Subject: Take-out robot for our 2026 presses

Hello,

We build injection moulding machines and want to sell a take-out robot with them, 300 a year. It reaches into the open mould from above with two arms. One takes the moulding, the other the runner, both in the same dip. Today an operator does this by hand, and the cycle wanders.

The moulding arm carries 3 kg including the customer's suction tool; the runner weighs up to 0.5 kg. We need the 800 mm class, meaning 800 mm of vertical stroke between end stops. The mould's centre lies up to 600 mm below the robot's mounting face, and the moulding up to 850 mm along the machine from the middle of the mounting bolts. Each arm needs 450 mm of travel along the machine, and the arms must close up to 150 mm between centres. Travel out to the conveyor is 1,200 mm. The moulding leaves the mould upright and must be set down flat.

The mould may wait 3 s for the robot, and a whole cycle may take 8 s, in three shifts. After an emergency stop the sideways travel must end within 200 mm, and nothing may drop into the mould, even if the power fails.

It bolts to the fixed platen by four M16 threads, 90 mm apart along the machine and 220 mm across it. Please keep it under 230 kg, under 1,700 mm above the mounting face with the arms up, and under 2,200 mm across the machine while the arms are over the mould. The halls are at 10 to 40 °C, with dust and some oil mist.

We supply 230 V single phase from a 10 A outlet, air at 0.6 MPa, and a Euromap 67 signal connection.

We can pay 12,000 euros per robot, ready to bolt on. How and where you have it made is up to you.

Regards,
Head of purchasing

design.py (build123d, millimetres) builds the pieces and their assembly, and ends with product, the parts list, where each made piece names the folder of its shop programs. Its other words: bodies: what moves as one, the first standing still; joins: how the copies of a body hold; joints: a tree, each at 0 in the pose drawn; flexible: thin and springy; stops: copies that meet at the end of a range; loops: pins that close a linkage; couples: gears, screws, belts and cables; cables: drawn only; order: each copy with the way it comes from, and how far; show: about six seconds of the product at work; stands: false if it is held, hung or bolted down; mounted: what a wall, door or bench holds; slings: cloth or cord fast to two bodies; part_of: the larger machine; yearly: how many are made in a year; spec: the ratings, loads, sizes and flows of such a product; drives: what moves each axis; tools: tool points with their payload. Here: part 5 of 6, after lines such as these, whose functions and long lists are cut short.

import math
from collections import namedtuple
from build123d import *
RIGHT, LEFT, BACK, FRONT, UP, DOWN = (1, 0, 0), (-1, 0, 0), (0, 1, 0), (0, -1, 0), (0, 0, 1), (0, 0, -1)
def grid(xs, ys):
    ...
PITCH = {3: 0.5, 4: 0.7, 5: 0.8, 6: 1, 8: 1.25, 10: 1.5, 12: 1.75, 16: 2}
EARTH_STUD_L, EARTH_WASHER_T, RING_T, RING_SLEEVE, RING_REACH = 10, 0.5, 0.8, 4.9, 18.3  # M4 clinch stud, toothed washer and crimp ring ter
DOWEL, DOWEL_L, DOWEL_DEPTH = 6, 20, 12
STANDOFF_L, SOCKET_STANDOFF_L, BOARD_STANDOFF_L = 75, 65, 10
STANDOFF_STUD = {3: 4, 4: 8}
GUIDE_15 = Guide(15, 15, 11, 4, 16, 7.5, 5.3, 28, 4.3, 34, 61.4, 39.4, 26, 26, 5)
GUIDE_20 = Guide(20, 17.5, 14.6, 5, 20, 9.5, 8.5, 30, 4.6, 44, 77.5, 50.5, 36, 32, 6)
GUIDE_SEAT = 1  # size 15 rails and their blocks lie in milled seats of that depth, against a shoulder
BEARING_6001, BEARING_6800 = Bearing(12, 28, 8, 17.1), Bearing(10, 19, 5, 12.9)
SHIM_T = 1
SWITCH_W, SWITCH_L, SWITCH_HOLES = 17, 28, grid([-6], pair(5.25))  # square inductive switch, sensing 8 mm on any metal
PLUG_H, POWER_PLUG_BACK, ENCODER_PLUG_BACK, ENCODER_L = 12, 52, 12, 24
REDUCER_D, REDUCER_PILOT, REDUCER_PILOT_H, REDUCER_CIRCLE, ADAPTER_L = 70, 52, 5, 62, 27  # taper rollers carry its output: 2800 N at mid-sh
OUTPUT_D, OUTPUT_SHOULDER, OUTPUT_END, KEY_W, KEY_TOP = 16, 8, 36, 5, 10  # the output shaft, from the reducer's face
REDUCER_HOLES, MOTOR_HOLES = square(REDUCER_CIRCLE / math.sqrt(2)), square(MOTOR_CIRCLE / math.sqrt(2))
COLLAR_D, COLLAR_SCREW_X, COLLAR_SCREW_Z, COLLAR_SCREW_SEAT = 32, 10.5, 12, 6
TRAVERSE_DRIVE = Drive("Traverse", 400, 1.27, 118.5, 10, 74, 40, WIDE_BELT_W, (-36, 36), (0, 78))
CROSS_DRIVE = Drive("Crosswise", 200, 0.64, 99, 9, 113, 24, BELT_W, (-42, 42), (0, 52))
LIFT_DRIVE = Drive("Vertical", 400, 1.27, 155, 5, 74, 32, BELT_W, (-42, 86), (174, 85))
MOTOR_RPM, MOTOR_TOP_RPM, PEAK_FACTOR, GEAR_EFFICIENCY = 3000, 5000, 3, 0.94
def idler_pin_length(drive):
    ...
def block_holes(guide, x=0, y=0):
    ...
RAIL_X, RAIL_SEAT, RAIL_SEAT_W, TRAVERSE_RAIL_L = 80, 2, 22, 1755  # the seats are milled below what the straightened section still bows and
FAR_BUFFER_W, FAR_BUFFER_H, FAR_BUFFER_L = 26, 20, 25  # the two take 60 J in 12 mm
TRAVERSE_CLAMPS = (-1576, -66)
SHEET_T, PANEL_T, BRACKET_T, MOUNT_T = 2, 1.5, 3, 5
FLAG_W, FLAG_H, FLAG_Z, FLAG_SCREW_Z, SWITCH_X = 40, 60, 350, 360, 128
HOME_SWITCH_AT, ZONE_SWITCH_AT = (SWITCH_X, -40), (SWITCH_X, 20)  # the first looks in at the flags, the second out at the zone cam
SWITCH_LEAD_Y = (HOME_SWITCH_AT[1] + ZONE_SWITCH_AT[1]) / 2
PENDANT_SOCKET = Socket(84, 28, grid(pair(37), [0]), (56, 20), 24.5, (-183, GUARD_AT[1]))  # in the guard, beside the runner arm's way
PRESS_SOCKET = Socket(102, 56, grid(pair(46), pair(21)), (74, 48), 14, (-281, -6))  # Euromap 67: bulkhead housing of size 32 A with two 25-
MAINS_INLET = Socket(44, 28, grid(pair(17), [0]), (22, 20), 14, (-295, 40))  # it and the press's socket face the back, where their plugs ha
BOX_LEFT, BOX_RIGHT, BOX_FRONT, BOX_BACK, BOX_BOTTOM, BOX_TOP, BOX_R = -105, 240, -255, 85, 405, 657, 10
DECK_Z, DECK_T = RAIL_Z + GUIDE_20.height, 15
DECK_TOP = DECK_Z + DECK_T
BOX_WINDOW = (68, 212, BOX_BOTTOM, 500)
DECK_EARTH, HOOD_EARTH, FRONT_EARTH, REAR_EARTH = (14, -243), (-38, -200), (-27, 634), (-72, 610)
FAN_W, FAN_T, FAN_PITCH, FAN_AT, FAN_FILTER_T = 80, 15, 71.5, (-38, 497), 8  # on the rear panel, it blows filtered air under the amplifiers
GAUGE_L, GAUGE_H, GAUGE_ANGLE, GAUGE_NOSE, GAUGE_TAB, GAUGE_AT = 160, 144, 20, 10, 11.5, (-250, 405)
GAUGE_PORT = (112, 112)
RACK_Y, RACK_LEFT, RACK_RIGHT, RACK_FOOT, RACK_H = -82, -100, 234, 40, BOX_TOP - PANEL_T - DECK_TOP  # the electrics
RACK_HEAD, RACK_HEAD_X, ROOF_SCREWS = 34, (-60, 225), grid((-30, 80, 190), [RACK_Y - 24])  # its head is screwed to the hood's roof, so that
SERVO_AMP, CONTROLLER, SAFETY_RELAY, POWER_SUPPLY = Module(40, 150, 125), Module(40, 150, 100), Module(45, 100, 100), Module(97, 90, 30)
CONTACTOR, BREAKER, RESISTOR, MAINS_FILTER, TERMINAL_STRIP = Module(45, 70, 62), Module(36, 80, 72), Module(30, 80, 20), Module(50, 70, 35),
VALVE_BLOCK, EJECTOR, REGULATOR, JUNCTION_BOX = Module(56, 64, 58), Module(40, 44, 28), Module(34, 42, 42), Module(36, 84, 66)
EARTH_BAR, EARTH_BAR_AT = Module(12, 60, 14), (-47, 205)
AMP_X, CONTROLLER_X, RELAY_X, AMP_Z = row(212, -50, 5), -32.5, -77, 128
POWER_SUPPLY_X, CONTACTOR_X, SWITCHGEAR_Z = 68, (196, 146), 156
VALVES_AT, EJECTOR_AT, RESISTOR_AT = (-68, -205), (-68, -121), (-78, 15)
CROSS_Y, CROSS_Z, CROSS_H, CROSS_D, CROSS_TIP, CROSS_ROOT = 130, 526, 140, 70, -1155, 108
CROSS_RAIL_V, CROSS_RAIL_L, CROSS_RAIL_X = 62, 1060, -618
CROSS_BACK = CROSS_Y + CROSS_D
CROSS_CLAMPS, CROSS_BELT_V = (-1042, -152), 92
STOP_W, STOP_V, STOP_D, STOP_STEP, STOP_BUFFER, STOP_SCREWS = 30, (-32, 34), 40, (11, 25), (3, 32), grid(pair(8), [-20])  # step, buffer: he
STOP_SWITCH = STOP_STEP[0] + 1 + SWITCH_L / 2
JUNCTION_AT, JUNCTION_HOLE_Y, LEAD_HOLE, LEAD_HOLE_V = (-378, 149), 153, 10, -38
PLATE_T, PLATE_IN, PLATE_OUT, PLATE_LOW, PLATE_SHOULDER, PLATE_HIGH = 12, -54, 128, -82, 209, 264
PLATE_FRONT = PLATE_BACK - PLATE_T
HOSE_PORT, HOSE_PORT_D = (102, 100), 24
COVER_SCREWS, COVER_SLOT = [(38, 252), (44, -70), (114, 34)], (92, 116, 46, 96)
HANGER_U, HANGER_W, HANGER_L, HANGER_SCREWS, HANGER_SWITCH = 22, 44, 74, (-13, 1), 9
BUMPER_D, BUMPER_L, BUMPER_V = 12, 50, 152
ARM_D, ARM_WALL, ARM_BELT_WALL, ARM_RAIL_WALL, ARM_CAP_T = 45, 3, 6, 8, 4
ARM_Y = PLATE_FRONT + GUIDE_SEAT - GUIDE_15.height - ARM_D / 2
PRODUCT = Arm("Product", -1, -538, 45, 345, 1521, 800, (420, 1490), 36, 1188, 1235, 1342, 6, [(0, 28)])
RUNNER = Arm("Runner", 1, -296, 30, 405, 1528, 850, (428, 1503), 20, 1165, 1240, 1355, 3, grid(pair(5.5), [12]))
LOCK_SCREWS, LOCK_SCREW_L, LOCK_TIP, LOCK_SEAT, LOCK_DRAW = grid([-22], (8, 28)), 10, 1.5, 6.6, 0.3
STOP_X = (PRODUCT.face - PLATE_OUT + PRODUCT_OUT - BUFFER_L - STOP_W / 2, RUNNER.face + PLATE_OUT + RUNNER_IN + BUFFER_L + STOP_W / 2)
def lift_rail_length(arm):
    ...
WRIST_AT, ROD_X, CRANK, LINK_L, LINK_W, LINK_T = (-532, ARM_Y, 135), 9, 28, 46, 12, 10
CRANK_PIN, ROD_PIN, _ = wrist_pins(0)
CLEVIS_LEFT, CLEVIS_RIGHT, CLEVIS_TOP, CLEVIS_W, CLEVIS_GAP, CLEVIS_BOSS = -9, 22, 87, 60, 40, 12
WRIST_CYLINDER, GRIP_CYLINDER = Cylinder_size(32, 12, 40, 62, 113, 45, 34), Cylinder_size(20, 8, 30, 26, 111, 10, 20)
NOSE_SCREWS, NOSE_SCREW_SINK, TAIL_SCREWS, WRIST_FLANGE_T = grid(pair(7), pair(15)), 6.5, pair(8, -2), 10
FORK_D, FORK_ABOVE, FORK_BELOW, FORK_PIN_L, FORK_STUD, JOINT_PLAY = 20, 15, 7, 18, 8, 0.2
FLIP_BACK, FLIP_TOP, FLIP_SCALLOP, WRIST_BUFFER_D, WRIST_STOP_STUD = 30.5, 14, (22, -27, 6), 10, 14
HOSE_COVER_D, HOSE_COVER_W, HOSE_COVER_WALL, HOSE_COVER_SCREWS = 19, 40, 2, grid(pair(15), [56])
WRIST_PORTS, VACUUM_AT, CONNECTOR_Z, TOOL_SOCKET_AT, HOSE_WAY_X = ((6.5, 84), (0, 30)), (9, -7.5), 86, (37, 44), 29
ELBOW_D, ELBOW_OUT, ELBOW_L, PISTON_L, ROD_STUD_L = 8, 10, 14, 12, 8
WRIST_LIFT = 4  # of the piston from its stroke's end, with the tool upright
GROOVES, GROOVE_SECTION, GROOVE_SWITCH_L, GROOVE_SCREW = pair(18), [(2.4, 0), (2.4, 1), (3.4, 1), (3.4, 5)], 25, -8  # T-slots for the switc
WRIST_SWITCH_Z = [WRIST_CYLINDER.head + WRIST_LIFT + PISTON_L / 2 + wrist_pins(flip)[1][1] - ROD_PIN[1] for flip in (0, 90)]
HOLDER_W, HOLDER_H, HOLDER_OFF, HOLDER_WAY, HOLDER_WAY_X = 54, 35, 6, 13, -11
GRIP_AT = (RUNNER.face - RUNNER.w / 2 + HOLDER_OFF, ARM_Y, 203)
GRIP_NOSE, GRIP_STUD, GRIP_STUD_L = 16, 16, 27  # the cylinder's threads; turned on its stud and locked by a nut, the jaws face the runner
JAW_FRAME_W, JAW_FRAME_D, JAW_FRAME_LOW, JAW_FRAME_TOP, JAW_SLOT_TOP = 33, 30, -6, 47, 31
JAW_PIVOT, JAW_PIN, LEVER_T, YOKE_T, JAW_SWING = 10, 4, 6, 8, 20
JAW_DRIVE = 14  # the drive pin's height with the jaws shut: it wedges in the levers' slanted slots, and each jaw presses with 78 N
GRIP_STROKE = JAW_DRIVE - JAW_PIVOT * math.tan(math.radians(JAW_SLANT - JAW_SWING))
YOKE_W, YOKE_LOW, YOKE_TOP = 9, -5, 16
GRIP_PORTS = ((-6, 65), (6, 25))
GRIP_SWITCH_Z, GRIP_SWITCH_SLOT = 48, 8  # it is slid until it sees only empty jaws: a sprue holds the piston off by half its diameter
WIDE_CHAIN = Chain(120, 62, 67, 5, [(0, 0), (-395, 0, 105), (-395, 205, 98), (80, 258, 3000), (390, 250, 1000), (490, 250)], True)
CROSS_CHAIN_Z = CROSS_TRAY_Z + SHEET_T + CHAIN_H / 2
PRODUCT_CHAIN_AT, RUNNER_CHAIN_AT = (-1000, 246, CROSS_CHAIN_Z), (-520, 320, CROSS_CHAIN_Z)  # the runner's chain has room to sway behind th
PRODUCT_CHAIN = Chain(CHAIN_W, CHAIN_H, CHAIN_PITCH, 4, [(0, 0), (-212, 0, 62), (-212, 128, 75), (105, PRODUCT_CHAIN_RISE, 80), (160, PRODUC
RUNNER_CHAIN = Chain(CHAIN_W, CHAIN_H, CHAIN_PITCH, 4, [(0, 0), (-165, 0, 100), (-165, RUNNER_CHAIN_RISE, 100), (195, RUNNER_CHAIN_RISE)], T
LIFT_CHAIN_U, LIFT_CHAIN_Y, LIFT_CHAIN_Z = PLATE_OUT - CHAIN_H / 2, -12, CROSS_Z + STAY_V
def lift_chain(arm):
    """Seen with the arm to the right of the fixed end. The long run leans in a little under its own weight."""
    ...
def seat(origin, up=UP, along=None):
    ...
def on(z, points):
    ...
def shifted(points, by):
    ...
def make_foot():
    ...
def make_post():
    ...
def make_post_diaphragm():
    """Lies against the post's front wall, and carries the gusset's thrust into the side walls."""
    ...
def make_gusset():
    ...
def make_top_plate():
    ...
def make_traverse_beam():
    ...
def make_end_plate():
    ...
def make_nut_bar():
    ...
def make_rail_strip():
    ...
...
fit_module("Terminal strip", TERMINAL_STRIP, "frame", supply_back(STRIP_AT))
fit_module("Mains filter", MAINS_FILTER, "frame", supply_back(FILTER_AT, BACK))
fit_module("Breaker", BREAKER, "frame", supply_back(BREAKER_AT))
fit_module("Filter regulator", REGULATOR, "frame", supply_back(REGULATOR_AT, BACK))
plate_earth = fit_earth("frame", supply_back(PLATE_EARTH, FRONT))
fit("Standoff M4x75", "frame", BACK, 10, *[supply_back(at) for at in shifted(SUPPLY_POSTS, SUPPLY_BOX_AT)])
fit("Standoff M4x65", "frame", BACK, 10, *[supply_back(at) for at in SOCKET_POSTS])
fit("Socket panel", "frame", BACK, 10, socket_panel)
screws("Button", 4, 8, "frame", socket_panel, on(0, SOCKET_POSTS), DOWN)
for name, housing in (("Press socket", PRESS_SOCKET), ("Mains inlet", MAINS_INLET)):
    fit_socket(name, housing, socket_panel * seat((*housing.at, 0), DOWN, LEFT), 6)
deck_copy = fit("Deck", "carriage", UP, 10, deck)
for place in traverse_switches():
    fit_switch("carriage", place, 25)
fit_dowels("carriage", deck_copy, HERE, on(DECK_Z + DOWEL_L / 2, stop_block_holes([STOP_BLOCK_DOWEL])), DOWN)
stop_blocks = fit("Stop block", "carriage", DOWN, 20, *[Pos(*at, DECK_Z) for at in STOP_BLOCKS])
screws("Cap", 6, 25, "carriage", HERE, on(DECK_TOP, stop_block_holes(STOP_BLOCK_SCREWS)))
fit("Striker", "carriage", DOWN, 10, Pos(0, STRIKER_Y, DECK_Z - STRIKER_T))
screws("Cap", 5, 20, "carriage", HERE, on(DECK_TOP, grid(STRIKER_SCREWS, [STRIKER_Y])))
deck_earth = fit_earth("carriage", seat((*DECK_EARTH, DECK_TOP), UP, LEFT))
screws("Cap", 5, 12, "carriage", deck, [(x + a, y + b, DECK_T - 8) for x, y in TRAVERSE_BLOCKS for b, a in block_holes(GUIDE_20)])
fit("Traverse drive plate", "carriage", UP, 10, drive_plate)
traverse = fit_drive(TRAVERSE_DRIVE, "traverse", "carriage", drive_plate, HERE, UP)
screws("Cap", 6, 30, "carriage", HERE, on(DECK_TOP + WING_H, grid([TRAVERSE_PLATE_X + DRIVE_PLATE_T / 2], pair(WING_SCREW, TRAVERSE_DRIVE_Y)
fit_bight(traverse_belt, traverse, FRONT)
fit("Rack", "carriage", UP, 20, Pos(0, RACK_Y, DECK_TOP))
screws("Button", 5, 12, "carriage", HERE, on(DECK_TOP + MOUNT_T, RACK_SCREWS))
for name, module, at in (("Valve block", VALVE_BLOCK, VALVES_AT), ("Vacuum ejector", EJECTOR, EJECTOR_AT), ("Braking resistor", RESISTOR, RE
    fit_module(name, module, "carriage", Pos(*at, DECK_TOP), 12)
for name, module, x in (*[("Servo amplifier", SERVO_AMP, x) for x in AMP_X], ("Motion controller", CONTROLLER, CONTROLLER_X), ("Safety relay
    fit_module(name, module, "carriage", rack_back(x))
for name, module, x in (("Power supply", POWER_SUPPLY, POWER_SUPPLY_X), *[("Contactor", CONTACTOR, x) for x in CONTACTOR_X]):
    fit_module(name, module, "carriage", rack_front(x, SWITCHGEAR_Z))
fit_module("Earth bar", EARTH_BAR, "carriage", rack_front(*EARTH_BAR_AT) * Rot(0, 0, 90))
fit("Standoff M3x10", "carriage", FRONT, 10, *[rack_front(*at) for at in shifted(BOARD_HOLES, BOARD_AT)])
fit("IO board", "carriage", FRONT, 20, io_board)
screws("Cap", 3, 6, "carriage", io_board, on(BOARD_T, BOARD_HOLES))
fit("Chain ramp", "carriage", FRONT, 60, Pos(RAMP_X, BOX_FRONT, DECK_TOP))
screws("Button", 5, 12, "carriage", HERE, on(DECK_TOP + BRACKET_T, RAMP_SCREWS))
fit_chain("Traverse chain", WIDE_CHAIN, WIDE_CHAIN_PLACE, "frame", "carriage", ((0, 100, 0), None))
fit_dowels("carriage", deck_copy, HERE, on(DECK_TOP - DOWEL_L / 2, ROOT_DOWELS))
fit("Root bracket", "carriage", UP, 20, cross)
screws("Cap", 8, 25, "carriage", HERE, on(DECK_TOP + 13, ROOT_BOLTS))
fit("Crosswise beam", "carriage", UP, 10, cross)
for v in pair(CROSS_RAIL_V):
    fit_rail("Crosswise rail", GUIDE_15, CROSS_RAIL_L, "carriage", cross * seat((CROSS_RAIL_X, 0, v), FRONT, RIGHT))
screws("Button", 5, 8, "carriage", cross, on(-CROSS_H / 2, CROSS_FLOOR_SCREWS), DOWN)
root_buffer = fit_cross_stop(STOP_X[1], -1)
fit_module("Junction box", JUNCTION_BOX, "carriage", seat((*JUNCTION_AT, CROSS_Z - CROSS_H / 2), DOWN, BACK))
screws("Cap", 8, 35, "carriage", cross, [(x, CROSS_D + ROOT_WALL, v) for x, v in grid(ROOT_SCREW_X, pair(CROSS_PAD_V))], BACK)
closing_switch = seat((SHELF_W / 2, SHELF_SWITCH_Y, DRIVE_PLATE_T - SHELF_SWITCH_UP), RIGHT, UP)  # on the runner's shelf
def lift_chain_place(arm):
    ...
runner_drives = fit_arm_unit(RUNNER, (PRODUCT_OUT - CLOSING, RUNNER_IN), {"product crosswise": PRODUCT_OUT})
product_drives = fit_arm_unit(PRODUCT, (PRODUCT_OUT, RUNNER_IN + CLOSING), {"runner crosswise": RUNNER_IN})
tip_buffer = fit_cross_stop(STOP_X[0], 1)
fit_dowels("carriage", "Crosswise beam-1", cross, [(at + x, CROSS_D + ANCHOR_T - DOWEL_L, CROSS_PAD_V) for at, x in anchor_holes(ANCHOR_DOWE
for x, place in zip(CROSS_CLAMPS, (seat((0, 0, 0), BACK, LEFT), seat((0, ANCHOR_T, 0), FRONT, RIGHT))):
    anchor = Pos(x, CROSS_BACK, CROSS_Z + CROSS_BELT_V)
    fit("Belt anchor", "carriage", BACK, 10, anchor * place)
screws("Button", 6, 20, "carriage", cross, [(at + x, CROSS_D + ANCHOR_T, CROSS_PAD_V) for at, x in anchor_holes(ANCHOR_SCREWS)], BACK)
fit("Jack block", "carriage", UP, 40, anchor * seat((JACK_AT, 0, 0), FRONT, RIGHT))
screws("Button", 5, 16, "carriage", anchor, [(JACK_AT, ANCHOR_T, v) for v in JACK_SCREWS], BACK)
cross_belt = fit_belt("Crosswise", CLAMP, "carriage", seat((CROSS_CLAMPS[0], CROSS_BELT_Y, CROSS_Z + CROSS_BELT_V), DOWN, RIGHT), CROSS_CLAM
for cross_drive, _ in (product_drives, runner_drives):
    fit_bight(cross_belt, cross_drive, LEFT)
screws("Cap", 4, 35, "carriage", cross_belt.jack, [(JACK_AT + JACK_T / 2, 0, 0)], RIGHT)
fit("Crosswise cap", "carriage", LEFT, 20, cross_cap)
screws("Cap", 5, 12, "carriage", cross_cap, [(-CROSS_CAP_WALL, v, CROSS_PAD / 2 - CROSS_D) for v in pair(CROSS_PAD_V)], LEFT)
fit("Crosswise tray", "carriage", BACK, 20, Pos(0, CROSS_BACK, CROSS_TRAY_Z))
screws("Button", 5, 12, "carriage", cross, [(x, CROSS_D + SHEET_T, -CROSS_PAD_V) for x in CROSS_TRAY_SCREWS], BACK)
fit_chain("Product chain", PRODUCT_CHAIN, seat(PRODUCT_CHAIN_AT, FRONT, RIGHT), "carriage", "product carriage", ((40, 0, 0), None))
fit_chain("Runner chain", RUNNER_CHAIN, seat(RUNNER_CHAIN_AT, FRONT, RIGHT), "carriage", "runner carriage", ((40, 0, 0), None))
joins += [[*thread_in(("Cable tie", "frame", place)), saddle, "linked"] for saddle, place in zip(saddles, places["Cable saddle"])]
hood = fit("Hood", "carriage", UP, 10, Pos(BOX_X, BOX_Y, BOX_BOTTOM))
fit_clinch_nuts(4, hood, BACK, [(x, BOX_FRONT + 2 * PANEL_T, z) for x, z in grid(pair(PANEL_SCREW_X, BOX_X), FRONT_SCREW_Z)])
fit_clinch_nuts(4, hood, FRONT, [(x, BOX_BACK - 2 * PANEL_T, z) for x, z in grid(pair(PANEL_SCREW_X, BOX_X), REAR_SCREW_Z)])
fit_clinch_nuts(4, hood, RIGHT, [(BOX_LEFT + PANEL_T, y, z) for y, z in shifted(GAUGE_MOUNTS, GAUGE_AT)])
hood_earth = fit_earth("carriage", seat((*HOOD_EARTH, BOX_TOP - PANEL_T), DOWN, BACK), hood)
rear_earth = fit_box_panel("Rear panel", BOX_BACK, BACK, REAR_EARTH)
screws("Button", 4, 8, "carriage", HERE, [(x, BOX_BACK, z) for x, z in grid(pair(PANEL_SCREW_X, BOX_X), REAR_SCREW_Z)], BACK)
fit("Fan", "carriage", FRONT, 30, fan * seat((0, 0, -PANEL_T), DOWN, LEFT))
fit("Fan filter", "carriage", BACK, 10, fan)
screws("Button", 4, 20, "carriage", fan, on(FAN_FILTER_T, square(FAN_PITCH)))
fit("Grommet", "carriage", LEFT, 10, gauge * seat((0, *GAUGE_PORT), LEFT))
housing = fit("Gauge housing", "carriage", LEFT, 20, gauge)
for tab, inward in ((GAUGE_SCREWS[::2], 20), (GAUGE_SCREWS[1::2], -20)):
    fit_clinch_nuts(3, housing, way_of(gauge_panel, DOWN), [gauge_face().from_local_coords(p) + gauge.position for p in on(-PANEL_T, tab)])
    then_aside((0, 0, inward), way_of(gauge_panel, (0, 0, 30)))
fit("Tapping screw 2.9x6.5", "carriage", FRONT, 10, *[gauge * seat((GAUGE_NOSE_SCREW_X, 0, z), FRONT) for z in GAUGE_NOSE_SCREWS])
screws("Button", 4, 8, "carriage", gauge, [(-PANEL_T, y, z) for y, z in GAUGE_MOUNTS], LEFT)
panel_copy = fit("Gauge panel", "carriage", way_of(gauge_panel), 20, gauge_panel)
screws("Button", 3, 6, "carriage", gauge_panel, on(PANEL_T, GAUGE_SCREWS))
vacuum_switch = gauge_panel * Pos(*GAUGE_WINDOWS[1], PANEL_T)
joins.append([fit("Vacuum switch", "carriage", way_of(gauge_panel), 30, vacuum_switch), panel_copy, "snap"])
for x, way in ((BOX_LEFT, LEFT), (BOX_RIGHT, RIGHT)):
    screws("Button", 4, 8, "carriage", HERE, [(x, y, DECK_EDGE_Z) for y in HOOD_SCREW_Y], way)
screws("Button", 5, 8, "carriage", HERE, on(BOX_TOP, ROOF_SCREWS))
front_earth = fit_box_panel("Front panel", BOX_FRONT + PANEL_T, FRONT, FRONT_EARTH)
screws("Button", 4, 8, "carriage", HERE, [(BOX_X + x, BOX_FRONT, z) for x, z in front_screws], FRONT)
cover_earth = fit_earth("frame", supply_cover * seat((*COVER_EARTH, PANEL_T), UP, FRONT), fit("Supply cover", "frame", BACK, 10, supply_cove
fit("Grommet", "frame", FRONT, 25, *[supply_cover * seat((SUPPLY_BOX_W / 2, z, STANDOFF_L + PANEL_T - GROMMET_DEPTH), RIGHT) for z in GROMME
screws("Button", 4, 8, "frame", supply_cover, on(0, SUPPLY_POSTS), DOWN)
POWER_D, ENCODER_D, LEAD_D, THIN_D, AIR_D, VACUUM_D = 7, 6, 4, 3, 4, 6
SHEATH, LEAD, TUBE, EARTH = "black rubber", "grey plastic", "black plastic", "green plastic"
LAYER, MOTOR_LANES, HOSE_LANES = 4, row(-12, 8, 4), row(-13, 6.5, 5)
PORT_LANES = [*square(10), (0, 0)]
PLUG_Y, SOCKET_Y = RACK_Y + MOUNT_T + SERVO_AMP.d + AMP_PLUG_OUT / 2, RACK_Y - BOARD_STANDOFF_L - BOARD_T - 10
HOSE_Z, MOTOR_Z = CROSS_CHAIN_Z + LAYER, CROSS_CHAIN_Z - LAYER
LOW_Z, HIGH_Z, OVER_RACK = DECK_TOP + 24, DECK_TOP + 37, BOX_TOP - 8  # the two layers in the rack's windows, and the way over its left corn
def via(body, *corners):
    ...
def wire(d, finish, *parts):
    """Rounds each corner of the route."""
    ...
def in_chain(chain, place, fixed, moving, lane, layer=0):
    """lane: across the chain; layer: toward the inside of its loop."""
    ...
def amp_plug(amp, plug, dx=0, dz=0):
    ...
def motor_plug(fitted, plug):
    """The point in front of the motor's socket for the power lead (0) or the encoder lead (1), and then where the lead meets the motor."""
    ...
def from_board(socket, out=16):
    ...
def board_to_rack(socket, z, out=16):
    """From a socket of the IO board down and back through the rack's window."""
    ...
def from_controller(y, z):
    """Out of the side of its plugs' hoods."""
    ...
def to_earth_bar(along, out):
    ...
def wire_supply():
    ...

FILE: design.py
def wire_box():
    def inside(d, finish, *corners):
        wire(d, finish, via("carriage", *corners))

    inside(THIN_D, EARTH, *deck_earth, (*deck_earth[1][:2], DECK_TOP + EARTH_BAR_AT[1]), *to_earth_bar(17, 50))
    inside(THIN_D, EARTH, *hood_earth, *to_earth_bar(HOOD_EARTH[0] - EARTH_BAR_AT[0], 36))
    (x, y, z), slack = front_earth[1], 74
    inside(THIN_D, EARTH, *front_earth, (x, y + 7, z - slack), (x, y + 46, z - slack), *to_earth_bar(x - EARTH_BAR_AT[0], 110))
    x, y, _ = rear_earth[1]
    turn, end = to_earth_bar(x - EARTH_BAR_AT[0], 18)
    inside(THIN_D, EARTH, rear_earth[0], (x, y, OVER_RACK + 4.5), (x, turn[1], OVER_RACK + 4.5), turn, end)
    gear, amps, rack = DECK_TOP + SWITCHGEAR_Z, DECK_TOP + AMP_Z, RACK_Y + MOUNT_T
    (first, second), step, supply = CONTACTOR_X, RACK_Y - 0.7 * CONTACTOR.d, RACK_Y - POWER_SUPPLY.d
    inside(6, SHEATH, *[(x, y, gear + 28) for x, y in ((first - 12, step), (first - 12, step - 52), (POWER_SUPPLY_X + 35, step - 52), (POWER_SUPPLY_X + 35, supply))])
    inside(6, SHEATH, (first - 8, step, gear - 28), (first - 8, step - 35, gear - 28), (second, step - 35, gear + 28), (second, step, gear + 28))
    x, feed, below = second + 12, amp_plug(0, 2, 30), gear - CONTACTOR.h / 2
    inside(POWER_D, SHEATH, (x, RACK_Y - 26, below), (x, RACK_Y - 26, LOW_Z + 9), (x, RACK_Y + 20, LOW_Z + 9), (feed.X, PLUG_Y, LOW_Z + 9), feed, amp_plug(0, 2, 6))
    for amp in range(len(AMP_X) - 1):  # mains, bus and stop circuit, from each amplifier to the next
        for d, plug in ((POWER_D, 2), (5, 3), (LEAD_D, 4)):
            inside(d, SHEATH, amp_plug(amp, plug, -6), amp_plug(amp + 1, plug, 6))
    bus, stop, z = amp_plug(-1, 3, -6), amp_plug(-1, 4, -6), amps + SAFETY_RELAY.h / 2 - 7
    inside(5, SHEATH, (CONTROLLER_X, rack + 0.7 * CONTROLLER.d, bus.Z + 6), (CONTROLLER_X, PLUG_Y, bus.Z + 6), bus)
    inside(LEAD_D, LEAD, *[(x, rack + CONTROLLER.d + y, amps) for x, y in ((CONTROLLER_X, 3), (CONTROLLER_X, 25), (RELAY_X, 25), (RELAY_X, 3))])
    inside(LEAD_D, SHEATH, (RELAY_X, rack + 0.7 * SAFETY_RELAY.d, z), (RELAY_X, PLUG_Y, z), (CONTROLLER_X, PLUG_Y, stop.Z), stop)
    for y, x, end in ((rack + 19, first - 12, first - 12), (rack + 13, first - 20, second + 2)):  # each contactor's coil and mirror contact
        inside(LEAD_D, LEAD, (RELAY_X, y, amps - SAFETY_RELAY.h / 2), (RELAY_X, y, HOSE_Z + 5), (x, y, HIGH_Z), (x, RACK_Y - 16, HIGH_Z), (end, RACK_Y - 16, below))
    x, y = VALVES_AT[0] - 20, VALVES_AT[1] + 20
    inside(THIN_D, LEAD, (x, rack + 20, amps + SAFETY_RELAY.h / 2), (x, rack + 20, OVER_RACK), (x, y, OVER_RACK), (x, y, DECK_TOP + VALVE_BLOCK.d))
    y, z = RESISTOR_AT[1] + 23, DECK_TOP + RESISTOR.d / 2
    inside(5, SHEATH, (AMP_X[-1], y, amps - SERVO_AMP.h / 2), (AMP_X[-1], y, z), (RESISTOR_AT[0] + RESISTOR.w / 2, y, z))
    plug, out = from_board("supply", 28)
    inside(LEAD_D, LEAD, plug, out, (POWER_SUPPLY_X - 35, out.Y, out.Z), (POWER_SUPPLY_X - 35, supply, out.Z))
    *down, turn = board_to_rack("controller", HIGH_Z, 22)
    inside(LEAD_D, LEAD, *down, turn, (*turn[:2], amps - CONTROLLER.h / 2))
    (plug, out), x, y = from_board("fan"), RACK_HEAD_X[0] - 4, BOX_BACK - PANEL_T - FAN_T / 2
    inside(THIN_D, LEAD, plug, out, (x, out.Y, OVER_RACK), (x, y, OVER_RACK), (x, y, FAN_AT[1] + FAN_W / 2))
    plug, out = from_board("valves", 88)
    inside(5, LEAD, plug, out, (out.X, out.Y, DECK_TOP + VALVE_BLOCK.d))
    port, switch = Vector(BOX_LEFT, *shifted([GAUGE_PORT], GAUGE_AT)[0]), Vector(point_of(vacuum_switch, (0, 0, -24)))
    apart, ejector = Vector(0, 0, 3), (EJECTOR_AT[0], EJECTOR_AT[1] - 12)
    plug, out = from_board("vacuum switch", 34)
    inside(THIN_D, LEAD, plug, out, (out.X, out.Y, port.Z + 3), port + apart + Vector(12, 0, 0), port + apart - Vector(12, 0, 0), switch + apart)
    inside(AIR_D, TUBE, (*ejector, DECK_TOP + EJECTOR.d), (*ejector, port.Z - 3), port - apart + Vector(12, 0, 0), port - apart - Vector(12, 0, 0), switch - apart)
    inside(VACUUM_D, TUBE, *[(EJECTOR_AT[0], y, DECK_TOP + EJECTOR.d / 2) for y in (VALVES_AT[1] + VALVE_BLOCK.h / 2, EJECTOR_AT[1] - EJECTOR.h / 2)])
    home = board_to_rack("traverse home", HIGH_Z)
    for side, start, (_, y) in ((-1, home, HOME_SWITCH_AT), (1, from_controller(6, LOW_Z - 5), ZONE_SWITCH_AT)):  # both pass one hole in the deck
        x, z = SWITCH_X + 2 * side, DECK_Z - SWITCH_W / 2
        inside(THIN_D, LEAD, *start, (x, SWITCH_LEAD_Y, LOW_Z - 8), (x, SWITCH_LEAD_Y, z), (x, y - side * SWITCH_W / 2, z))
    for plug, d in enumerate((POWER_D, ENCODER_D)):
        start, end = amp_plug(-1, plug, dz=-8), motor_plug(traverse, plug)[1] + Vector(0, 9, -PLUG_H / 2)
        inside(d, SHEATH, start, (start.X, PLUG_Y, LOW_Z), (end.X, RACK_Y + 50, LOW_Z), (end.X, RACK_Y - 33, LOW_Z), (end.X, RACK_Y - 33, end.Z), end)

    # The crosswise limit switches, through the beam's lower chamber and the junction box
    x, y, z, floor = JUNCTION_AT[0], JUNCTION_HOLE_Y, CROSS_Z + LEAD_HOLE_V, CROSS_Z - CROSS_H / 2
    gap = (AMP_X[1] + AMP_X[2]) / 2
    inside(5, LEAD, *board_to_rack("limits", HIGH_Z), (gap, 0, HOSE_Z + 6), (gap, y + 3, z - 8), (x, y + 3, z - 8), (x, y + 3, floor))
    for at, side in zip(STOP_X, (-3, 3)):
        front, up = CROSS_Y - GUIDE_SEAT - STOP_STEP[1] - SWITCH_W, CROSS_Z + STOP_SWITCH - 10
        inside(THIN_D, SHEATH, (at, front, up), (at, front - 11, up), (at, front - 11, z), (at, y - 3, z), (x + side, y - 3, z), (x + side, y - 3, floor))


def to_carriage(arm, lane, layer):
    """Out of the box's rear window, round the root bracket and through a crosswise chain. lane counts toward the back."""
    chain, at, x = (PRODUCT_CHAIN, PRODUCT_CHAIN_AT, CROSS_ROOT + 22) if arm is PRODUCT else (RUNNER_CHAIN, RUNNER_CHAIN_AT, CROSS_ROOT + 74)
    corners = [(x + lane, y, CROSS_CHAIN_Z + layer) for y in (BOX_BACK + 15 if layer < 0 else PLUG_Y - 20 - lane, at[1] + lane)]
    return via("carriage", *corners) + in_chain(chain, seat(at, FRONT, RIGHT), "carriage", f"{arm.name.lower()} carriage", -lane, layer)


def wire_motors(arm, fitted, amps):
    lanes = iter(MOTOR_LANES)
    for drive, amp in zip(fitted, amps):
        for plug, d in enumerate((POWER_D, ENCODER_D)):
            start, route, (front, end) = amp_plug(amp, plug, dz=-8), to_carriage(arm, next(lanes), -LAYER), motor_plug(drive, plug)
            x, y, z = route[-1][1]
            if drive.drive is LIFT_DRIVE:
                way = [(front.X - 55, y, z), front] if arm is PRODUCT else [(front.X, y, z), front]
            elif arm is PRODUCT:  # close over the vertical motor, and up behind the carriage
                way = [(x + 115, y, z), (x + 185, y, z + 40), (end.X, y, z + 40), (end.X, y, end.Z)]
            else:
                way = [(x + 26 + 10 * plug, y, z), (end.X + 4 + 10 * plug, front.Y + 12 * plug, z), (end.X, front.Y + 12 * plug, end.Z)]
            wire(d, SHEATH, via("carriage", start, (start.X, PLUG_Y, MOTOR_Z)), route, via(drive.body, *way, end))


def wire_arm(arm, lines):
    """lines: diameter, finish, the corners in the box, and those from the arm's port on; the last line ends at the arm's home switch."""
    h, sled, body = arm.hand, f"{arm.name.lower()} carriage", f"{arm.name.lower()} arm"

    def at(u, y, v):
        return (arm.face + h * u, y, CROSS_Z + v)

    for k, (d, finish, start, end) in enumerate(lines):
        route, (du, dv) = to_carriage(arm, HOSE_LANES[k], LAYER), PORT_LANES[k if end else -1]
        (x, y, z), u, v = route[-1][1], HOSE_PORT[0] + du, HOSE_PORT[1] + dv
        arch = [(x + (135 if arm is PRODUCT else 40), y, z), at(u, y, v + 31), at(u, CROSS_BACK - 10, v + 31)]  # under the vertical motor, and over the belt
        route = via("carriage", *start) + route + via(sled, *arch, at(u, CROSS_Y + 5, v), at(u, PLATE_FRONT - 20, v))
        if not end:
            switch_u, switch_v = HANGER_U + HANGER_SWITCH + SWITCH_L / 2, PLATE_LOW - BRACKET_T - SWITCH_W / 2
            wire(d, finish, route, via(sled, at(u - 14, PLATE_FRONT - 20, 10), at(switch_u + 16, ARM_Y, -50), at(switch_u + 16, ARM_Y, switch_v), at(switch_u, ARM_Y, switch_v)))
            continue
        chain = in_chain(lift_chain(arm), lift_chain_place(arm), sled, body, h * MOTOR_LANES[k])
        (x, y, _), low, share = chain[-1][1], COVER_SLOT[2] + 6 + 6.5 * k, arm.port_d / 36
        port = (arm.face - h * arm.w / 2 + du * share, arm.port_z + dv * share)
        loop = via(sled, at(u, PLATE_FRONT - 34, low), at(LIFT_CHAIN_U - 6, y, low))
        wire(d, finish, route, loop, chain, via(body, (port[0], y, port[1]), (end[0][0], end[0][1], port[1]), *end))


def valve_outlet(x):
    return [(x, y, HIGH_Z) for y in (VALVES_AT[1] + VALVE_BLOCK.h / 2, RACK_Y + 45 - (x - VALVE_OUTLETS[0]) / 4)]


VALVE_OUTLETS = [VALVES_AT[0] + x for x in (-22, -15, 10, 17)]
wrist_side, wrist_nose, grip_nose = WRIST_AT[0] + ROD_X + WRIST_CYLINDER.w / 2, WRIST_AT[2] + CLEVIS_TOP, GRIP_AT[2] + JAW_FRAME_TOP


def down_the_wrist(x, y, z):
    """Out of the arm's hollow, and into the hose cover."""
    return [(wrist_side + x - 9, ARM_Y + y, PRODUCT.bottom + 7), (wrist_side + x, ARM_Y + y, PRODUCT.bottom - 19), (wrist_side + x, ARM_Y + y, wrist_nose + z)]


wrist_elbows, suction = [down_the_wrist(ELBOW_OUT, y, z + ELBOW_L) for y, z in WRIST_PORTS], down_the_wrist(*VACUUM_AT, 6)
ejector_outlet = [(EJECTOR_AT[0], y, z) for y, z in ((EJECTOR_AT[1] + EJECTOR.h / 2, LOW_Z), (RACK_Y + 15, LOW_Z), (RACK_Y + 50, HIGH_Z))]
socket_x, socket_z = PRODUCT.face + TOOL_SOCKET_AT[0], PRODUCT.bottom + TOOL_SOCKET_AT[1]
grip_way, grip_exit = RUNNER.face + HOLDER_WAY_X, RUNNER.bottom - 9


def to_grip_elbow(x, z):
    inner, outer, elbow = grip_way + math.copysign(2.5, x), ARM_Y + 37, ARM_Y + GRIP_CYLINDER.d / 2 + ELBOW_OUT
    return [(inner, ARM_Y + 10.5, grip_exit), (inner, outer, grip_exit), (GRIP_AT[0] + x, outer, grip_exit - 25), *[(GRIP_AT[0] + x, elbow, grip_nose + z + ELBOW_L + up) for up in (10, 0)]]


grip_switch = Vector(GRIP_AT[0], ARM_Y - GRIP_CYLINDER.d / 2 - 4.5, grip_nose + GRIP_SWITCH_Z - 22)
grip_lead = [(grip_way, ARM_Y + 5, grip_exit + 2), (grip_way, ARM_Y + 44, grip_exit + 2), *[grip_switch + Vector(off) for off in ((26, 40, 50), (26, -2, -20), (0, 0, -20), (0, 0, 0))]]
connector = Vector(WRIST_AT[0] + ROD_X, ARM_Y - WRIST_CYLINDER.d / 2 - 4.5, wrist_nose + CONNECTOR_Z - 26)

wire_supply()
wire_box()
wire_motors(PRODUCT, product_drives, (3, 2))
wire_motors(RUNNER, runner_drives, (1, 0))
wire_arm(PRODUCT, [
    (AIR_D, TUBE, valve_outlet(VALVE_OUTLETS[0]), wrist_elbows[1]),
    (AIR_D, TUBE, valve_outlet(VALVE_OUTLETS[1]), wrist_elbows[0]),
    (VACUUM_D, TUBE, ejector_outlet, suction),
    (LEAD_D, SHEATH, board_to_rack("wrist", HIGH_Z), [(socket_x, ARM_Y - 8, socket_z + 10), (socket_x, ARM_Y - ARM_D / 2, socket_z + 10)]),
    (THIN_D, SHEATH, board_to_rack("product home", HIGH_Z), None),
])
wire_arm(RUNNER, [
    *[(AIR_D, TUBE, valve_outlet(x), to_grip_elbow(*port)) for x, port in zip(VALVE_OUTLETS[2:], GRIP_PORTS)],
    (THIN_D, LEAD, board_to_rack("gripper", HIGH_Z), grip_lead),
    (THIN_D, SHEATH, board_to_rack("runner home", HIGH_Z), None),
])
wire(THIN_D, LEAD, via("product arm", connector, connector - Vector(0, 0, 14), (socket_x, connector.Y, connector.Z - 14), (socket_x, connector.Y + 2, socket_z - 32)))
for z, up in zip(WRIST_SWITCH_Z, (6, 30)):  # from each wrist switch round the cylinder's corner
    start, end = Vector(wrist_side - WRIST_CYLINDER.w, ARM_Y + GROOVES[0], wrist_nose + z + 8), connector + Vector(-8, 0, up)
    wire(2, SHEATH, via("product arm", start, start - Vector(7.5, 0, 0), (start.X - 7.5, end.Y, end.Z), end))
route = to_carriage(RUNNER, HOSE_LANES[-1], LAYER)  # to the switch between the carriages, round the chain's end and under the shelf

(x, y, z), end = route[-1][1], Vector(point_of(places["Motor shelf"][0] * closing_switch, (-4, 0, SWITCH_W / 2))) + Vector(0, SWITCH_W / 2, 0)
wire(THIN_D, SHEATH, via("carriage", *from_controller(16, HOSE_Z)), route, via("runner carriage", (x + 30, y, z), (x + 30, y, end.Z), (end.X, y - 40, end.Z), end))

# ---- Entries of the parts list
STEEL, SHEET, TOUGH = "mild steel S235", "steel DC01", "steel C45"
PLATE, PROFILE, LIGHT_SHEET = "aluminium 6061-T6", "aluminium 6063-T6", "aluminium 5052-H32"
WHITE, GREY, BLACK, RED = "#eceeee paint", "#cdccd0 paint", "#222124 paint", "#b4231f plastic"
SILVER, BLACK_ANODISED, ZINC = "aluminium", "#242326 anodised aluminium", "zinc steel"


def made(folder, material, finish):
    return {"folder": folder, "material": material, "finish": finish}


def bought(name, material, finish, grams, threads=None):
    return {"bought": name, "material": material, "finish": finish, "grams": grams, **({"threads": threads} if threads else {})}


def male(size, start, end):
    return [{"male": True, "d": size, "pitch": PITCH[size], "from": (0, 0, start), "to": (0, 0, end)}]


def female(size, points, depth, way=DOWN):
    return [{"male": False, "d": size, "pitch": PITCH[size], "from": tuple(p), "to": tuple(Vector(p) + Vector(way) * depth)} for p in points]


def rail_entry(guide, length, grams_a_mm):
    return bought(f"profile rail {guide.w}, {length} long", "bearing steel", "#55555a steel", round(length * grams_a_mm))


def block_entry(guide, kilonewtons, grams):
    return bought(f"ball guide block {guide.w}, standard, {kilonewtons} kN", "bearing steel", "#55555a steel", grams, female(guide.screw, on(guide.height, block_holes(guide)), guide.deep))


def motor_name(drive):
    return f"AC servo motor {drive.watts} W, 230 V, {drive.torque} N m, {MOTOR_RPM} rpm rated, {MOTOR_TOP_RPM} at most, 17-bit absolute multi-turn encoder" + ", spring brake 1.3 N m, 24 V 7 W" * (drive is LIFT_DRIVE)


def reducer_name(drive):
    return f"planetary reducer {REDUCER_D}, {drive.ratio}:1, output on taper rollers, 2800 N radial"


def reducer_threads(drive):
    return female(5, on(0, REDUCER_HOLES), 12) + female(4, on(-drive.reducer_l, MOTOR_HOLES), 10, UP)


def carrier_entry(drive):
    return bought(reducer_name(drive), "hardened steel", "steel", 240, female(5, [(0, 0, OUTPUT_END)], 12.5))


def collar_thread(drive):
    return female(4, [(COLLAR_SCREW_X, -0.75, COLLAR_SCREW_Z - drive.reducer_l)], 10, FRONT)


def pulley_entry(drive, grams):
    name = f"timing pulley HTD 5M, {drive.teeth} teeth, {drive.belt_w} mm belt, bore {OUTPUT_D} H7, keyway"
    return bought(name, "aluminium 6061", "aluminium", grams)


def belt_entry(drive, clamps):
    name = f"timing belt HTD 5M, {drive.belt_w} wide, open, high-flex steel cords, clamps {abs(clamps[1] - clamps[0])} apart"
    return {"bought": name, "material": "rubber", "finish": "black rubber", "flexible": True}


def chain_entry(chain, grams_a_mm):
    pivots = chain_pivots(chain)
    name = f"cable chain {chain.w} x {chain.h}, {len(pivots) - 1} links of {chain.pitch}"
    return {**bought(name, "PA6-GF30", "#1b1a1d plastic", round(len(pivots) * chain.pitch * grams_a_mm)), "flexible": True}


def standoff_entry(size, length, grams):
    return bought(f"male-female hexagon standoff M{size} x {length}", "brass", "nickel", grams, male(size, 0, -STANDOFF_STUD[size]) + female(size, [(0, 0, length)], 2 * size + 1))


WRIST_REACH, GRIP_REACH = CLEVIS_TOP - ROD_PIN[1] - FORK_ABOVE, JAW_FRAME_TOP - JAW_DRIVE - YOKE_TOP
WRIST_CYLINDER_NAME, GRIP_CYLINDER_NAME = (f"double-acting air cylinder {c.bore} x {c.stroke}, 0.7 MPa, NBR seals" for c in (WRIST_CYLINDER, GRIP_CYLINDER))
WRIST_CYLINDER_THREADS = [
    *female(4, on(0, NOSE_SCREWS), 10, UP),
    *female(5, on(WRIST_CYLINDER.length, grid([0], TAIL_SCREWS)), 12),
    *female(5, [(WRIST_CYLINDER.w / 2, y, z) for y, z in WRIST_PORTS], 3.5, LEFT),
    *female(3, [(WRIST_CYLINDER.w / 2, y, z) for y, z in HOSE_COVER_SCREWS], 8, LEFT),
    *female(3, [(0, -WRIST_CYLINDER.d / 2, CONNECTOR_Z)], 6, BACK),
]
GRIP_CYLINDER_THREADS = [
    *male(GRIP_NOSE, 0, -GRIP_NOSE),
    *male(GRIP_STUD, GRIP_CYLINDER.length, GRIP_CYLINDER.length + GRIP_STUD_L),
    *female(5, [(x, GRIP_CYLINDER.d / 2, z) for x, z in GRIP_PORTS], 3.5, FRONT),
    *female(3, [(0, -GRIP_CYLINDER.d / 2, GRIP_SWITCH_Z)], 4.5, BACK),
]


def copies(name, piece):
    return [place * piece for place in places[name]]


if __name__ == "__main__":
    assembly = Compound(children=[
        *copies("Foot", make_foot()),  # Foot
        *copies("Post", make_post()),  # Post
        *copies("Post diaphragm", make_post_diaphragm()),  # Post diaphragm
        *copies("Top plate", make_top_plate()),  # Top plate
        *copies("Gusset", make_gusset()),  # Gusset
        *copies("Traverse beam", make_traverse_beam()),  # Traverse beam
        *copies("End plate", make_end_plate()),  # End plate
        *copies("Nut bar", make_nut_bar()),  # Nut bar
        *copies("Cap screw M10x35", make_cap_screw(10, 35)),  # Cap screw M10x35
        *copies("Cap screw M10x16", make_cap_screw(10, 16)),  # Cap screw M10x16
        *copies("Button screw M6x12", make_button_screw(6, 12)),  # Button screw M6x12
        *copies("Rail strip", make_rail_strip()),  # Rail strip
        *copies("Traverse rail", make_rail(GUIDE_20, TRAVERSE_RAIL_L)),  # Traverse rail
        *copies("Cap screw M5x20", make_cap_screw(5, 20)),  # Cap screw M5x20
        *copies("Block 20", make_block(GUIDE_20)),  # Block 20
        *copies("Near cap", make_near_cap()),  # Near cap
        *copies("Button screw M8x35", make_button_screw(8, 35)),  # Button screw M8x35
        *copies("Wide clamp base", make_wide_clamp_base()),  # Wide clamp base
        *copies("Traverse belt", make_belt_run(TRAVERSE_DRIVE, TRAVERSE_CLAMPS)),  # Traverse belt
        *copies("Wide clamp cover", make_wide_clamp_cover()),  # Wide clamp cover
        *copies("Cap screw M5x25", make_cap_screw(5, 25)),  # Cap screw M5x25
        *copies("End buffer", make_end_buffer()),  # End buffer
        *copies("Cap screw M6x16", make_cap_screw(6, 16)),  # Cap screw M6x16
        *copies("Far cap", make_far_cap()),  # Far cap
        *copies("Far buffer", make_block_buffer(FAR_BUFFER_W, FAR_BUFFER_H, FAR_BUFFER_L, [(0, 0)])),  # Far buffer
        *copies("Chain tray", make_chain_tray()),  # Chain tray
        *copies("Cable saddle", make_cable_saddle()),  # Cable saddle
        *copies("Home flag", make_home_flag()),  # Home flag
        *copies("Button screw M5x8", make_button_screw(5, 8)),  # Button screw M5x8
        *copies("Zone cam", make_zone_cam()),  # Zone cam
        *copies("Toothed washer", make_ring(4.3, 8, EARTH_WASHER_T)),  # Toothed washer
        *copies("Ring terminal", make_ring_terminal()),  # Ring terminal
        *copies("Button screw M4x6", make_button_screw(4, 6)),  # Button screw M4x6
        *copies("Supply plate", make_supply_plate()),  # Supply plate
        *copies("Socket guard", make_socket_guard()),  # Socket guard
        *copies("Pendant socket", make_panel_socket(PENDANT_SOCKET)),  # Pendant socket
        *copies("Button screw M4x10", make_button_screw(4, 10)),  # Button screw M4x10
        *copies("Wiring duct", make_duct()),  # Wiring duct
        *copies("Button screw M4x8", make_button_screw(4, 8)),  # Button screw M4x8
        *copies("Terminal strip", make_cased(TERMINAL_STRIP, 6)),  # Terminal strip
        *copies("Mains filter", make_cased(MAINS_FILTER)),  # Mains filter
        *copies("Breaker", make_switchgear(BREAKER, True)),  # Breaker
        *copies("Filter regulator", make_regulator()),  # Filter regulator
        *copies("Standoff M4x75", make_standoff(4, STANDOFF_L)),  # Standoff M4x75
        *copies("Standoff M4x65", make_standoff(4, SOCKET_STANDOFF_L)),  # Standoff M4x65
        *copies("Socket panel", make_socket_panel()),  # Socket panel
        *copies("Press socket", make_panel_socket(PRESS_SOCKET)),  # Press socket
        *copies("Mains inlet", make_panel_socket(MAINS_INLET)),  # Mains inlet
        *copies("Deck", make_deck()),  # Deck
        *copies("Proximity switch", make_switch()),  # Proximity switch
        *copies("Cap screw M3x25", make_cap_screw(3, 25)),  # Cap screw M3x25
        *copies("Dowel 6x20", make_dowel(DOWEL, DOWEL_L)),  # Dowel 6x20
        *copies("Stop block", make_stop_block()),  # Stop block
        *copies("Cap screw M6x25", make_cap_screw(6, 25)),  # Cap screw M6x25
        *copies("Striker", make_striker()),  # Striker
        *copies("Cap screw M5x12", make_cap_screw(5, 12)),  # Cap screw M5x12
        *copies("Traverse drive plate", make_traverse_drive_plate()),  # Traverse drive plate
        *copies("Traverse reducer", make_reducer(TRAVERSE_DRIVE)),  # Traverse reducer
        *copies("Traverse sun", make_sun(TRAVERSE_DRIVE)),  # Traverse sun
        *copies("Traverse carrier", make_carrier()),  # Traverse carrier
        *copies("Sunk screw M5x16", make_sunk_screw(5, 16)),  # Sunk screw M5x16
        *copies("Traverse motor", make_motor(TRAVERSE_DRIVE)),  # Traverse motor
        *copies("Traverse rotor", make_rotor(TRAVERSE_DRIVE)),  # Traverse rotor
        *copies("Cap screw M4x16", make_cap_screw(4, 16)),  # Cap screw M4x16
        *copies("Cap screw M4x12", make_cap_screw(4, 12)),  # Cap screw M4x12
        *copies("Traverse pulley", make_pulley(TRAVERSE_DRIVE)),  # Traverse pulley
        *copies("End washer", make_end_washer()),  # End washer
        *copies("Shim 12x18x1", make_ring(12.1, 18, SHIM_T)),  # Shim 12x18x1
        *copies("Wide idler", make_wide_idler()),  # Wide idler
        *copies("Idler bearing inner ring", make_ring(BEARING_6001.bore, BEARING_6001.ring, BEARING_6001.width)),  # Idler bearing inner ring
        *copies("Idler bearing outer ring", make_outer_ring(BEARING_6001)),  # Idler bearing outer ring
        *copies("Wide idler sleeve", make_wide_idler_sleeve()),  # Wide idler sleeve
        *copies("Wide idler pin", make_shoulder_screw(BEARING_6001.bore, idler_pin_length(TRAVERSE_DRIVE))),  # Wide idler pin
        *copies("Cap screw M6x30", make_cap_screw(6, 30)),  # Cap screw M6x30
        *copies("Traverse bight", make_belt_bight(TRAVERSE_DRIVE)),  # Traverse bight
        *copies("Rack", make_rack()),  # Rack
        *copies("Button screw M5x12", make_button_screw(5, 12)),  # Button screw M5x12
        *copies("Valve block", make_cased(VALVE_BLOCK, 3)),  # Valve block
        *copies("Button screw M4x12", make_button_screw(4, 12)),  # Button screw M4x12
        *copies("Vacuum ejector", make_cased(EJECTOR)),  # Vacuum ejector
        *copies("Braking resistor", make_cased(RESISTOR, 7)),  # Braking resistor
        *copies("Servo amplifier", make_servo_amp()),  # Servo amplifier
        *copies("Motion controller", make_controller()),  # Motion controller
        *copies("Safety relay", make_switchgear(SAFETY_RELAY)),  # Safety relay
        *copies("Power supply", make_cased(POWER_SUPPLY, 8)),  # Power supply
        *copies("Contactor", make_switchgear(CONTACTOR)),  # Contactor
        *copies("Earth bar", make_cased(EARTH_BAR, 5)),  # Earth bar
        *copies("Standoff M3x10", make_standoff(3, BOARD_STANDOFF_L)),  # Standoff M3x10
        *copies("IO board", make_io_board()),  # IO board
        *copies("Cap screw M3x6", make_cap_screw(3, 6)),  # Cap screw M3x6
        *copies("Chain ramp", make_chain_ramp()),  # Chain ramp
        *copies("Traverse chain", make_chain(WIDE_CHAIN)),  # Traverse chain
        *copies("Lock nut M5", make_lock_nut(5)),  # Lock nut M5
        *copies("Root bracket", make_root_bracket()),  # Root bracket
        *copies("Cap screw M8x25", make_cap_screw(8, 25)),  # Cap screw M8x25
        *copies("Crosswise beam", make_cross_beam()),  # Crosswise beam
        *copies("Crosswise rail", make_rail(GUIDE_15, CROSS_RAIL_L)),  # Crosswise rail
        *copies("Stop bracket", make_stop_bracket()),  # Stop bracket
        *copies("Buffer", make_buffer()),  # Buffer
        *copies("Junction box", make_cased(JUNCTION_BOX)),  # Junction box
        *copies("Cap screw M8x35", make_cap_screw(8, 35)),  # Cap screw M8x35
        *copies("Runner carriage", make_runner_carriage()),  # Runner carriage
        *copies("Block 15", make_block(GUIDE_15)),  # Block 15
        *copies("Cap screw M4x10", make_cap_screw(4, 10)),  # Cap screw M4x10
        *copies("Motor shelf", make_motor_shelf()),  # Motor shelf
        *copies("Crosswise reducer", make_reducer(CROSS_DRIVE)),  # Crosswise reducer
        *copies("Crosswise sun", make_sun(CROSS_DRIVE)),  # Crosswise sun
        *copies("Crosswise carrier", make_carrier()),  # Crosswise carrier
        *copies("Crosswise motor", make_motor(CROSS_DRIVE)),  # Crosswise motor
        *copies("Crosswise rotor", make_rotor(CROSS_DRIVE)),  # Crosswise rotor
        *copies("Crosswise pulley", make_pulley(CROSS_DRIVE)),  # Crosswise pulley
        *copies("Idler", make_idler()),  # Idler
        *copies("Idler sleeve", make_idler_sleeve()),  # Idler sleeve
        *copies("Idler pin", make_shoulder_screw(BEARING_6001.bore, idler_pin_length(LIFT_DRIVE))),  # Idler pin
        *copies("Cap screw M6x20", make_cap_screw(6, 20)),  # Cap screw M6x20
        *copies("Runner drive plate", make_runner_drive_plate()),  # Runner drive plate
        *copies("Cap screw M6x35", make_cap_screw(6, 35)),  # Cap screw M6x35
        *copies("Vertical reducer", make_reducer(LIFT_DRIVE)),  # Vertical reducer
        *copies("Vertical sun", make_sun(LIFT_DRIVE)),  # Vertical sun
        *copies("Vertical carrier", make_carrier()),  # Vertical carrier
        *copies("Vertical motor", make_motor(LIFT_DRIVE)),  # Vertical motor
        *copies("Vertical rotor", make_rotor(LIFT_DRIVE)),  # Vertical rotor
        *copies("Vertical pulley", make_pulley(LIFT_DRIVE)),  # Vertical pulley
        *copies("Runner arm", make_runner_arm()),  # Runner arm
        *copies("Runner rail", make_rail(GUIDE_15, lift_rail_length(RUNNER))),  # Runner rail
        *copies("Rail stop", make_rail_stop()),  # Rail stop
        *copies("Gripper holder", make_gripper_holder()),  # Gripper holder
        *copies("Gripper cylinder", make_grip_cylinder()),  # Gripper cylinder
        *copies("Gripper piston", make_piston(GRIP_CYLINDER, GRIP_REACH, 4, GRIP_STROKE)),  # Gripper piston
        *copies("Thin nut M16", make_thin_nut(GRIP_STUD)),  # Thin nut M16
        *copies("Jaw frame", make_jaw_frame()),  # Jaw frame
        *copies("Jaw yoke", make_jaw_yoke()),  # Jaw yoke
        *copies("Jaw lever", make_jaw_lever()),  # Jaw lever
        *copies("Jaw pad", make_jaw_pad()),  # Jaw pad
        *copies("Cap screw M3x10", make_cap_screw(3, 10)),  # Cap screw M3x10
        *copies("Dowel 4x20", make_dowel(JAW_PIN, 20)),  # Dowel 4x20
        *copies("Dowel 4x30", make_dowel(JAW_PIN, 30)),  # Dowel 4x30
        *copies("Flow control elbow", make_elbow()),  # Flow control elbow
        *copies("Runner switch", make_small_case(12, -22, 14, GRIP_SWITCH_SLOT)),  # Runner switch
        *copies("Button screw M3x12", make_button_screw(3, 12)),  # Button screw M3x12
        *copies("Cone screw M6x10", make_set_screw(6, LOCK_SCREW_L, LOCK_TIP)),  # Cone screw M6x10
        *copies("Clamp base", make_clamp_base()),  # Clamp base
        *copies("Runner belt", make_belt_run(LIFT_DRIVE, RUNNER.clamps)),  # Runner belt
        *copies("Clamp cover", make_clamp_cover()),  # Clamp cover
        *copies("Runner bight", make_belt_bight(LIFT_DRIVE)),  # Runner bight
        *copies("Runner arm cap", make_runner_arm_cap()),  # Runner arm cap
        *copies("Switch hanger", make_switch_hanger()),  # Switch hanger
        *copies("Cap screw M3x20", make_cap_screw(3, 20)),  # Cap screw M3x20
        *copies("Limit dog", make_limit_dog()),  # Limit dog
        *copies("Runner cover", make_runner_cover()),  # Runner cover
        *copies("Slot trim", make_edge_trim(COVER_SLOT)),  # Slot trim
        *copies("Chain stay", make_chain_stay()),  # Chain stay
        *copies("Chain fin", make_chain_fin()),  # Chain fin
        *copies("Runner arm chain", make_chain(lift_chain(RUNNER))),  # Runner arm chain
        *copies("Sunk screw M4x12", make_sunk_screw(4, 12)),  # Sunk screw M4x12
        *copies("Lock nut M4", make_lock_nut(4)),  # Lock nut M4
        *copies("Chain tongue", make_chain_tongue()),  # Chain tongue
        *copies("Spacing bumper", make_buffer(BUMPER_D, BUMPER_L)),  # Spacing bumper
        *copies("Product carriage", make_product_carriage()),  # Product carriage
        *copies("Product drive plate", make_product_drive_plate()),  # Product drive plate
        *copies("Product arm", make_product_arm()),  # Product arm
        *copies("Product rail", make_rail(GUIDE_15, lift_rail_length(PRODUCT))),  # Product rail
        *copies("Wrist cylinder", make_wrist_cylinder()),  # Wrist cylinder
        *copies("Wrist piston", make_piston(WRIST_CYLINDER, WRIST_REACH, FORK_STUD, WRIST_LIFT)),  # Wrist piston

        *copies("Wrist switch", make_groove_switch()),  # Wrist switch
        *copies("Set screw M3x5", make_set_screw(3, 5, 2)),  # Set screw M3x5
        *copies("Wrist mount", make_wrist_mount()),  # Wrist mount
        *copies("Cap screw M5x55", make_cap_screw(5, 55)),  # Cap screw M5x55
        *copies("Rod fork", make_rod_fork()),  # Rod fork
        *copies("Wrist link", make_wrist_link()),  # Wrist link
        *copies("Dowel 6x18", make_dowel(DOWEL, FORK_PIN_L)),  # Dowel 6x18
        *copies("Clevis", make_clevis()),  # Clevis
        *copies("Cap screw M4x55", make_cap_screw(4, 55)),  # Cap screw M4x55
        *copies("Flip block", make_flip_block()),  # Flip block
        *copies("Wrist bearing inner ring", make_ring(BEARING_6800.bore, BEARING_6800.ring, BEARING_6800.width)),  # Wrist bearing inner ring
        *copies("Wrist bearing outer ring", make_outer_ring(BEARING_6800)),  # Wrist bearing outer ring
        *copies("Wrist sleeve", make_wrist_sleeve()),  # Wrist sleeve
        *copies("Shim 10x13x1", make_ring(10.1, 13, SHIM_T)),  # Shim 10x13x1
        *copies("Wrist pin", make_shoulder_screw(BEARING_6800.bore, (CLEVIS_W + CLEVIS_GAP) / 2)),  # Wrist pin
        *copies("Dowel 6x36", make_dowel(DOWEL, 36)),  # Dowel 6x36
        *copies("Thin nut M5", make_thin_nut(5)),  # Thin nut M5
        *copies("Wrist stop", make_buffer(WRIST_BUFFER_D, stud=WRIST_STOP_STUD)),  # Wrist stop
        *copies("Button screw M5x16", make_button_screw(5, 16)),  # Button screw M5x16
        *copies("Tool plate", make_tool_plate()),  # Tool plate
        *copies("Wrist buffer", make_buffer(WRIST_BUFFER_D)),  # Wrist buffer
        *copies("Hose cover", make_hose_cover()),  # Hose cover
        *copies("Vacuum coupling", make_coupling()),  # Vacuum coupling
        *copies("Thin nut M8", make_thin_nut(8)),  # Thin nut M8
        *copies("Wrist connector", make_small_case(16, -26, 24, sockets=(-17, -9, 9, 17))),  # Wrist connector
        *copies("Tool socket", make_small_case(13, -32, 15)),  # Tool socket
        *copies("Product belt", make_belt_run(LIFT_DRIVE, PRODUCT.clamps)),  # Product belt
        *copies("Product bight", make_belt_bight(LIFT_DRIVE)),  # Product bight
        *copies("Product arm cap", make_product_arm_cap()),  # Product arm cap
        *copies("Cap screw M4x25", make_cap_screw(4, 25)),  # Cap screw M4x25
        *copies("Product cover", make_product_cover()),  # Product cover
        *copies("Product arm chain", make_chain(lift_chain(PRODUCT))),  # Product arm chain
        *copies("Chain gantry", make_chain_gantry()),  # Chain gantry
        *copies("Belt anchor", make_belt_anchor()),  # Belt anchor
        *copies("Button screw M6x20", make_button_screw(6, 20)),  # Button screw M6x20
        *copies("Jack block", make_jack_block()),  # Jack block
        *copies("Crosswise belt", make_belt_run(CROSS_DRIVE, CROSS_CLAMPS)),  # Crosswise belt
        *copies("Crosswise bight", make_belt_bight(CROSS_DRIVE)),  # Crosswise bight
        *copies("Cap screw M4x35", make_cap_screw(4, 35)),  # Cap screw M4x35
        *copies("Crosswise cap", make_cross_cap()),  # Crosswise cap
        *copies("Crosswise tray", make_cross_tray()),  # Crosswise tray
        *copies("Product chain", make_chain(PRODUCT_CHAIN)),  # Product chain
        *copies("Runner chain", make_chain(RUNNER_CHAIN)),  # Runner chain
        *copies("Cable tie", make_cable_tie()),  # Cable tie
        *copies("Hood", make_hood()),  # Hood
        *copies("Clinch nut M4", make_clinch_nut(4)),  # Clinch nut M4
        *copies("Earth stud", make_earth_stud()),  # Earth stud
        *copies("Rear panel", make_rear_panel()),  # Rear panel
        *copies("Window trim", make_edge_trim(BOX_WINDOW, DECK_TOP + 1)),  # Window trim
        *copies("Fan", make_fan()),  # Fan
        *copies("Fan filter", make_fan_filter()),  # Fan filter
        *copies("Button screw M4x20", make_button_screw(4, 20)),  # Button screw M4x20
        *copies("Grommet", make_grommet()),  # Grommet
        *copies("Gauge housing", make_gauge_housing()),  # Gauge housing
        *copies("Clinch nut M3", make_clinch_nut(3)),  # Clinch nut M3
        *copies("Tapping screw 2.9x6.5", make_tapping_screw()),  # Tapping screw 2.9x6.5
        *copies("Gauge panel", make_gauge_panel()),  # Gauge panel
        *copies("Button screw M3x6", make_button_screw(3, 6)),  # Button screw M3x6
        *copies("Vacuum switch", make_vacuum_switch()),  # Vacuum switch
        *copies("Front panel", make_front_panel()),  # Front panel
        *copies("Supply cover", make_supply_cover()),  # Supply cover
    ])

product = {
    "name": "Twin-arm take-out robot for injection moulding machines, 800 mm stroke",
    "yearly": 300,
    "pieces": {
        "Foot": made("foot", STEEL, WHITE),
        "Post": made("post", STEEL, WHITE),
        "Post diaphragm": made("post_diaphragm", STEEL, WHITE),
        "Top plate": made("top_plate", STEEL, WHITE),
        "Gusset": made("gusset", STEEL, WHITE),
        "Traverse beam": made("traverse_beam", STEEL, WHITE),
        "End plate": made("end_plate", STEEL, WHITE),
        "Nut bar": made("nut_bar", STEEL, ZINC),
        "Rail strip": made("rail_strip", STEEL, "steel"),
        "Near cap": made("near_cap", PLATE, BLACK),
        "Far cap": made("far_cap", PLATE, BLACK),
        "Stop block": made("stop_block", PLATE, BLACK_ANODISED),
        "Chain tray": made("chain_tray", SHEET, WHITE),
        "Cable saddle": made("cable_saddle", SHEET, WHITE),
        "Home flag": made("home_flag", SHEET, ZINC),
        "Zone cam": made("zone_cam", LIGHT_SHEET, "aluminium"),
        "Supply plate": made("supply_plate", LIGHT_SHEET, GREY),
        "Socket guard": made("socket_guard", SHEET, GREY),
        "Socket panel": made("socket_panel", SHEET, ZINC),
        "Supply cover": made("supply_cover", SHEET, GREY),
        "Deck": made("deck", PLATE, SILVER),
        "Striker": made("striker", STEEL, ZINC),
        "Traverse drive plate": made("traverse_drive_plate", PLATE, SILVER),
        "Idler sleeve": made("idler_sleeve", PLATE, SILVER),
        "Wide idler sleeve": made("wide_idler_sleeve", PLATE, SILVER),
        "Wrist sleeve": made("wrist_sleeve", PLATE, SILVER),
        "Wide idler": made("wide_idler", PLATE, SILVER),
        "Idler": made("idler", PLATE, SILVER),
        "Wide clamp base": made("wide_clamp_base", PLATE, SILVER),
        "Wide clamp cover": made("wide_clamp_cover", PLATE, SILVER),
        "Clamp base": made("clamp_base", PLATE, SILVER),
        "Clamp cover": made("clamp_cover", PLATE, SILVER),
        "Rack": made("rack", LIGHT_SHEET, "aluminium"),
        "IO board": made("io_board", "FR4", "green"),
        "Front panel": made("front_panel", SHEET, GREY),
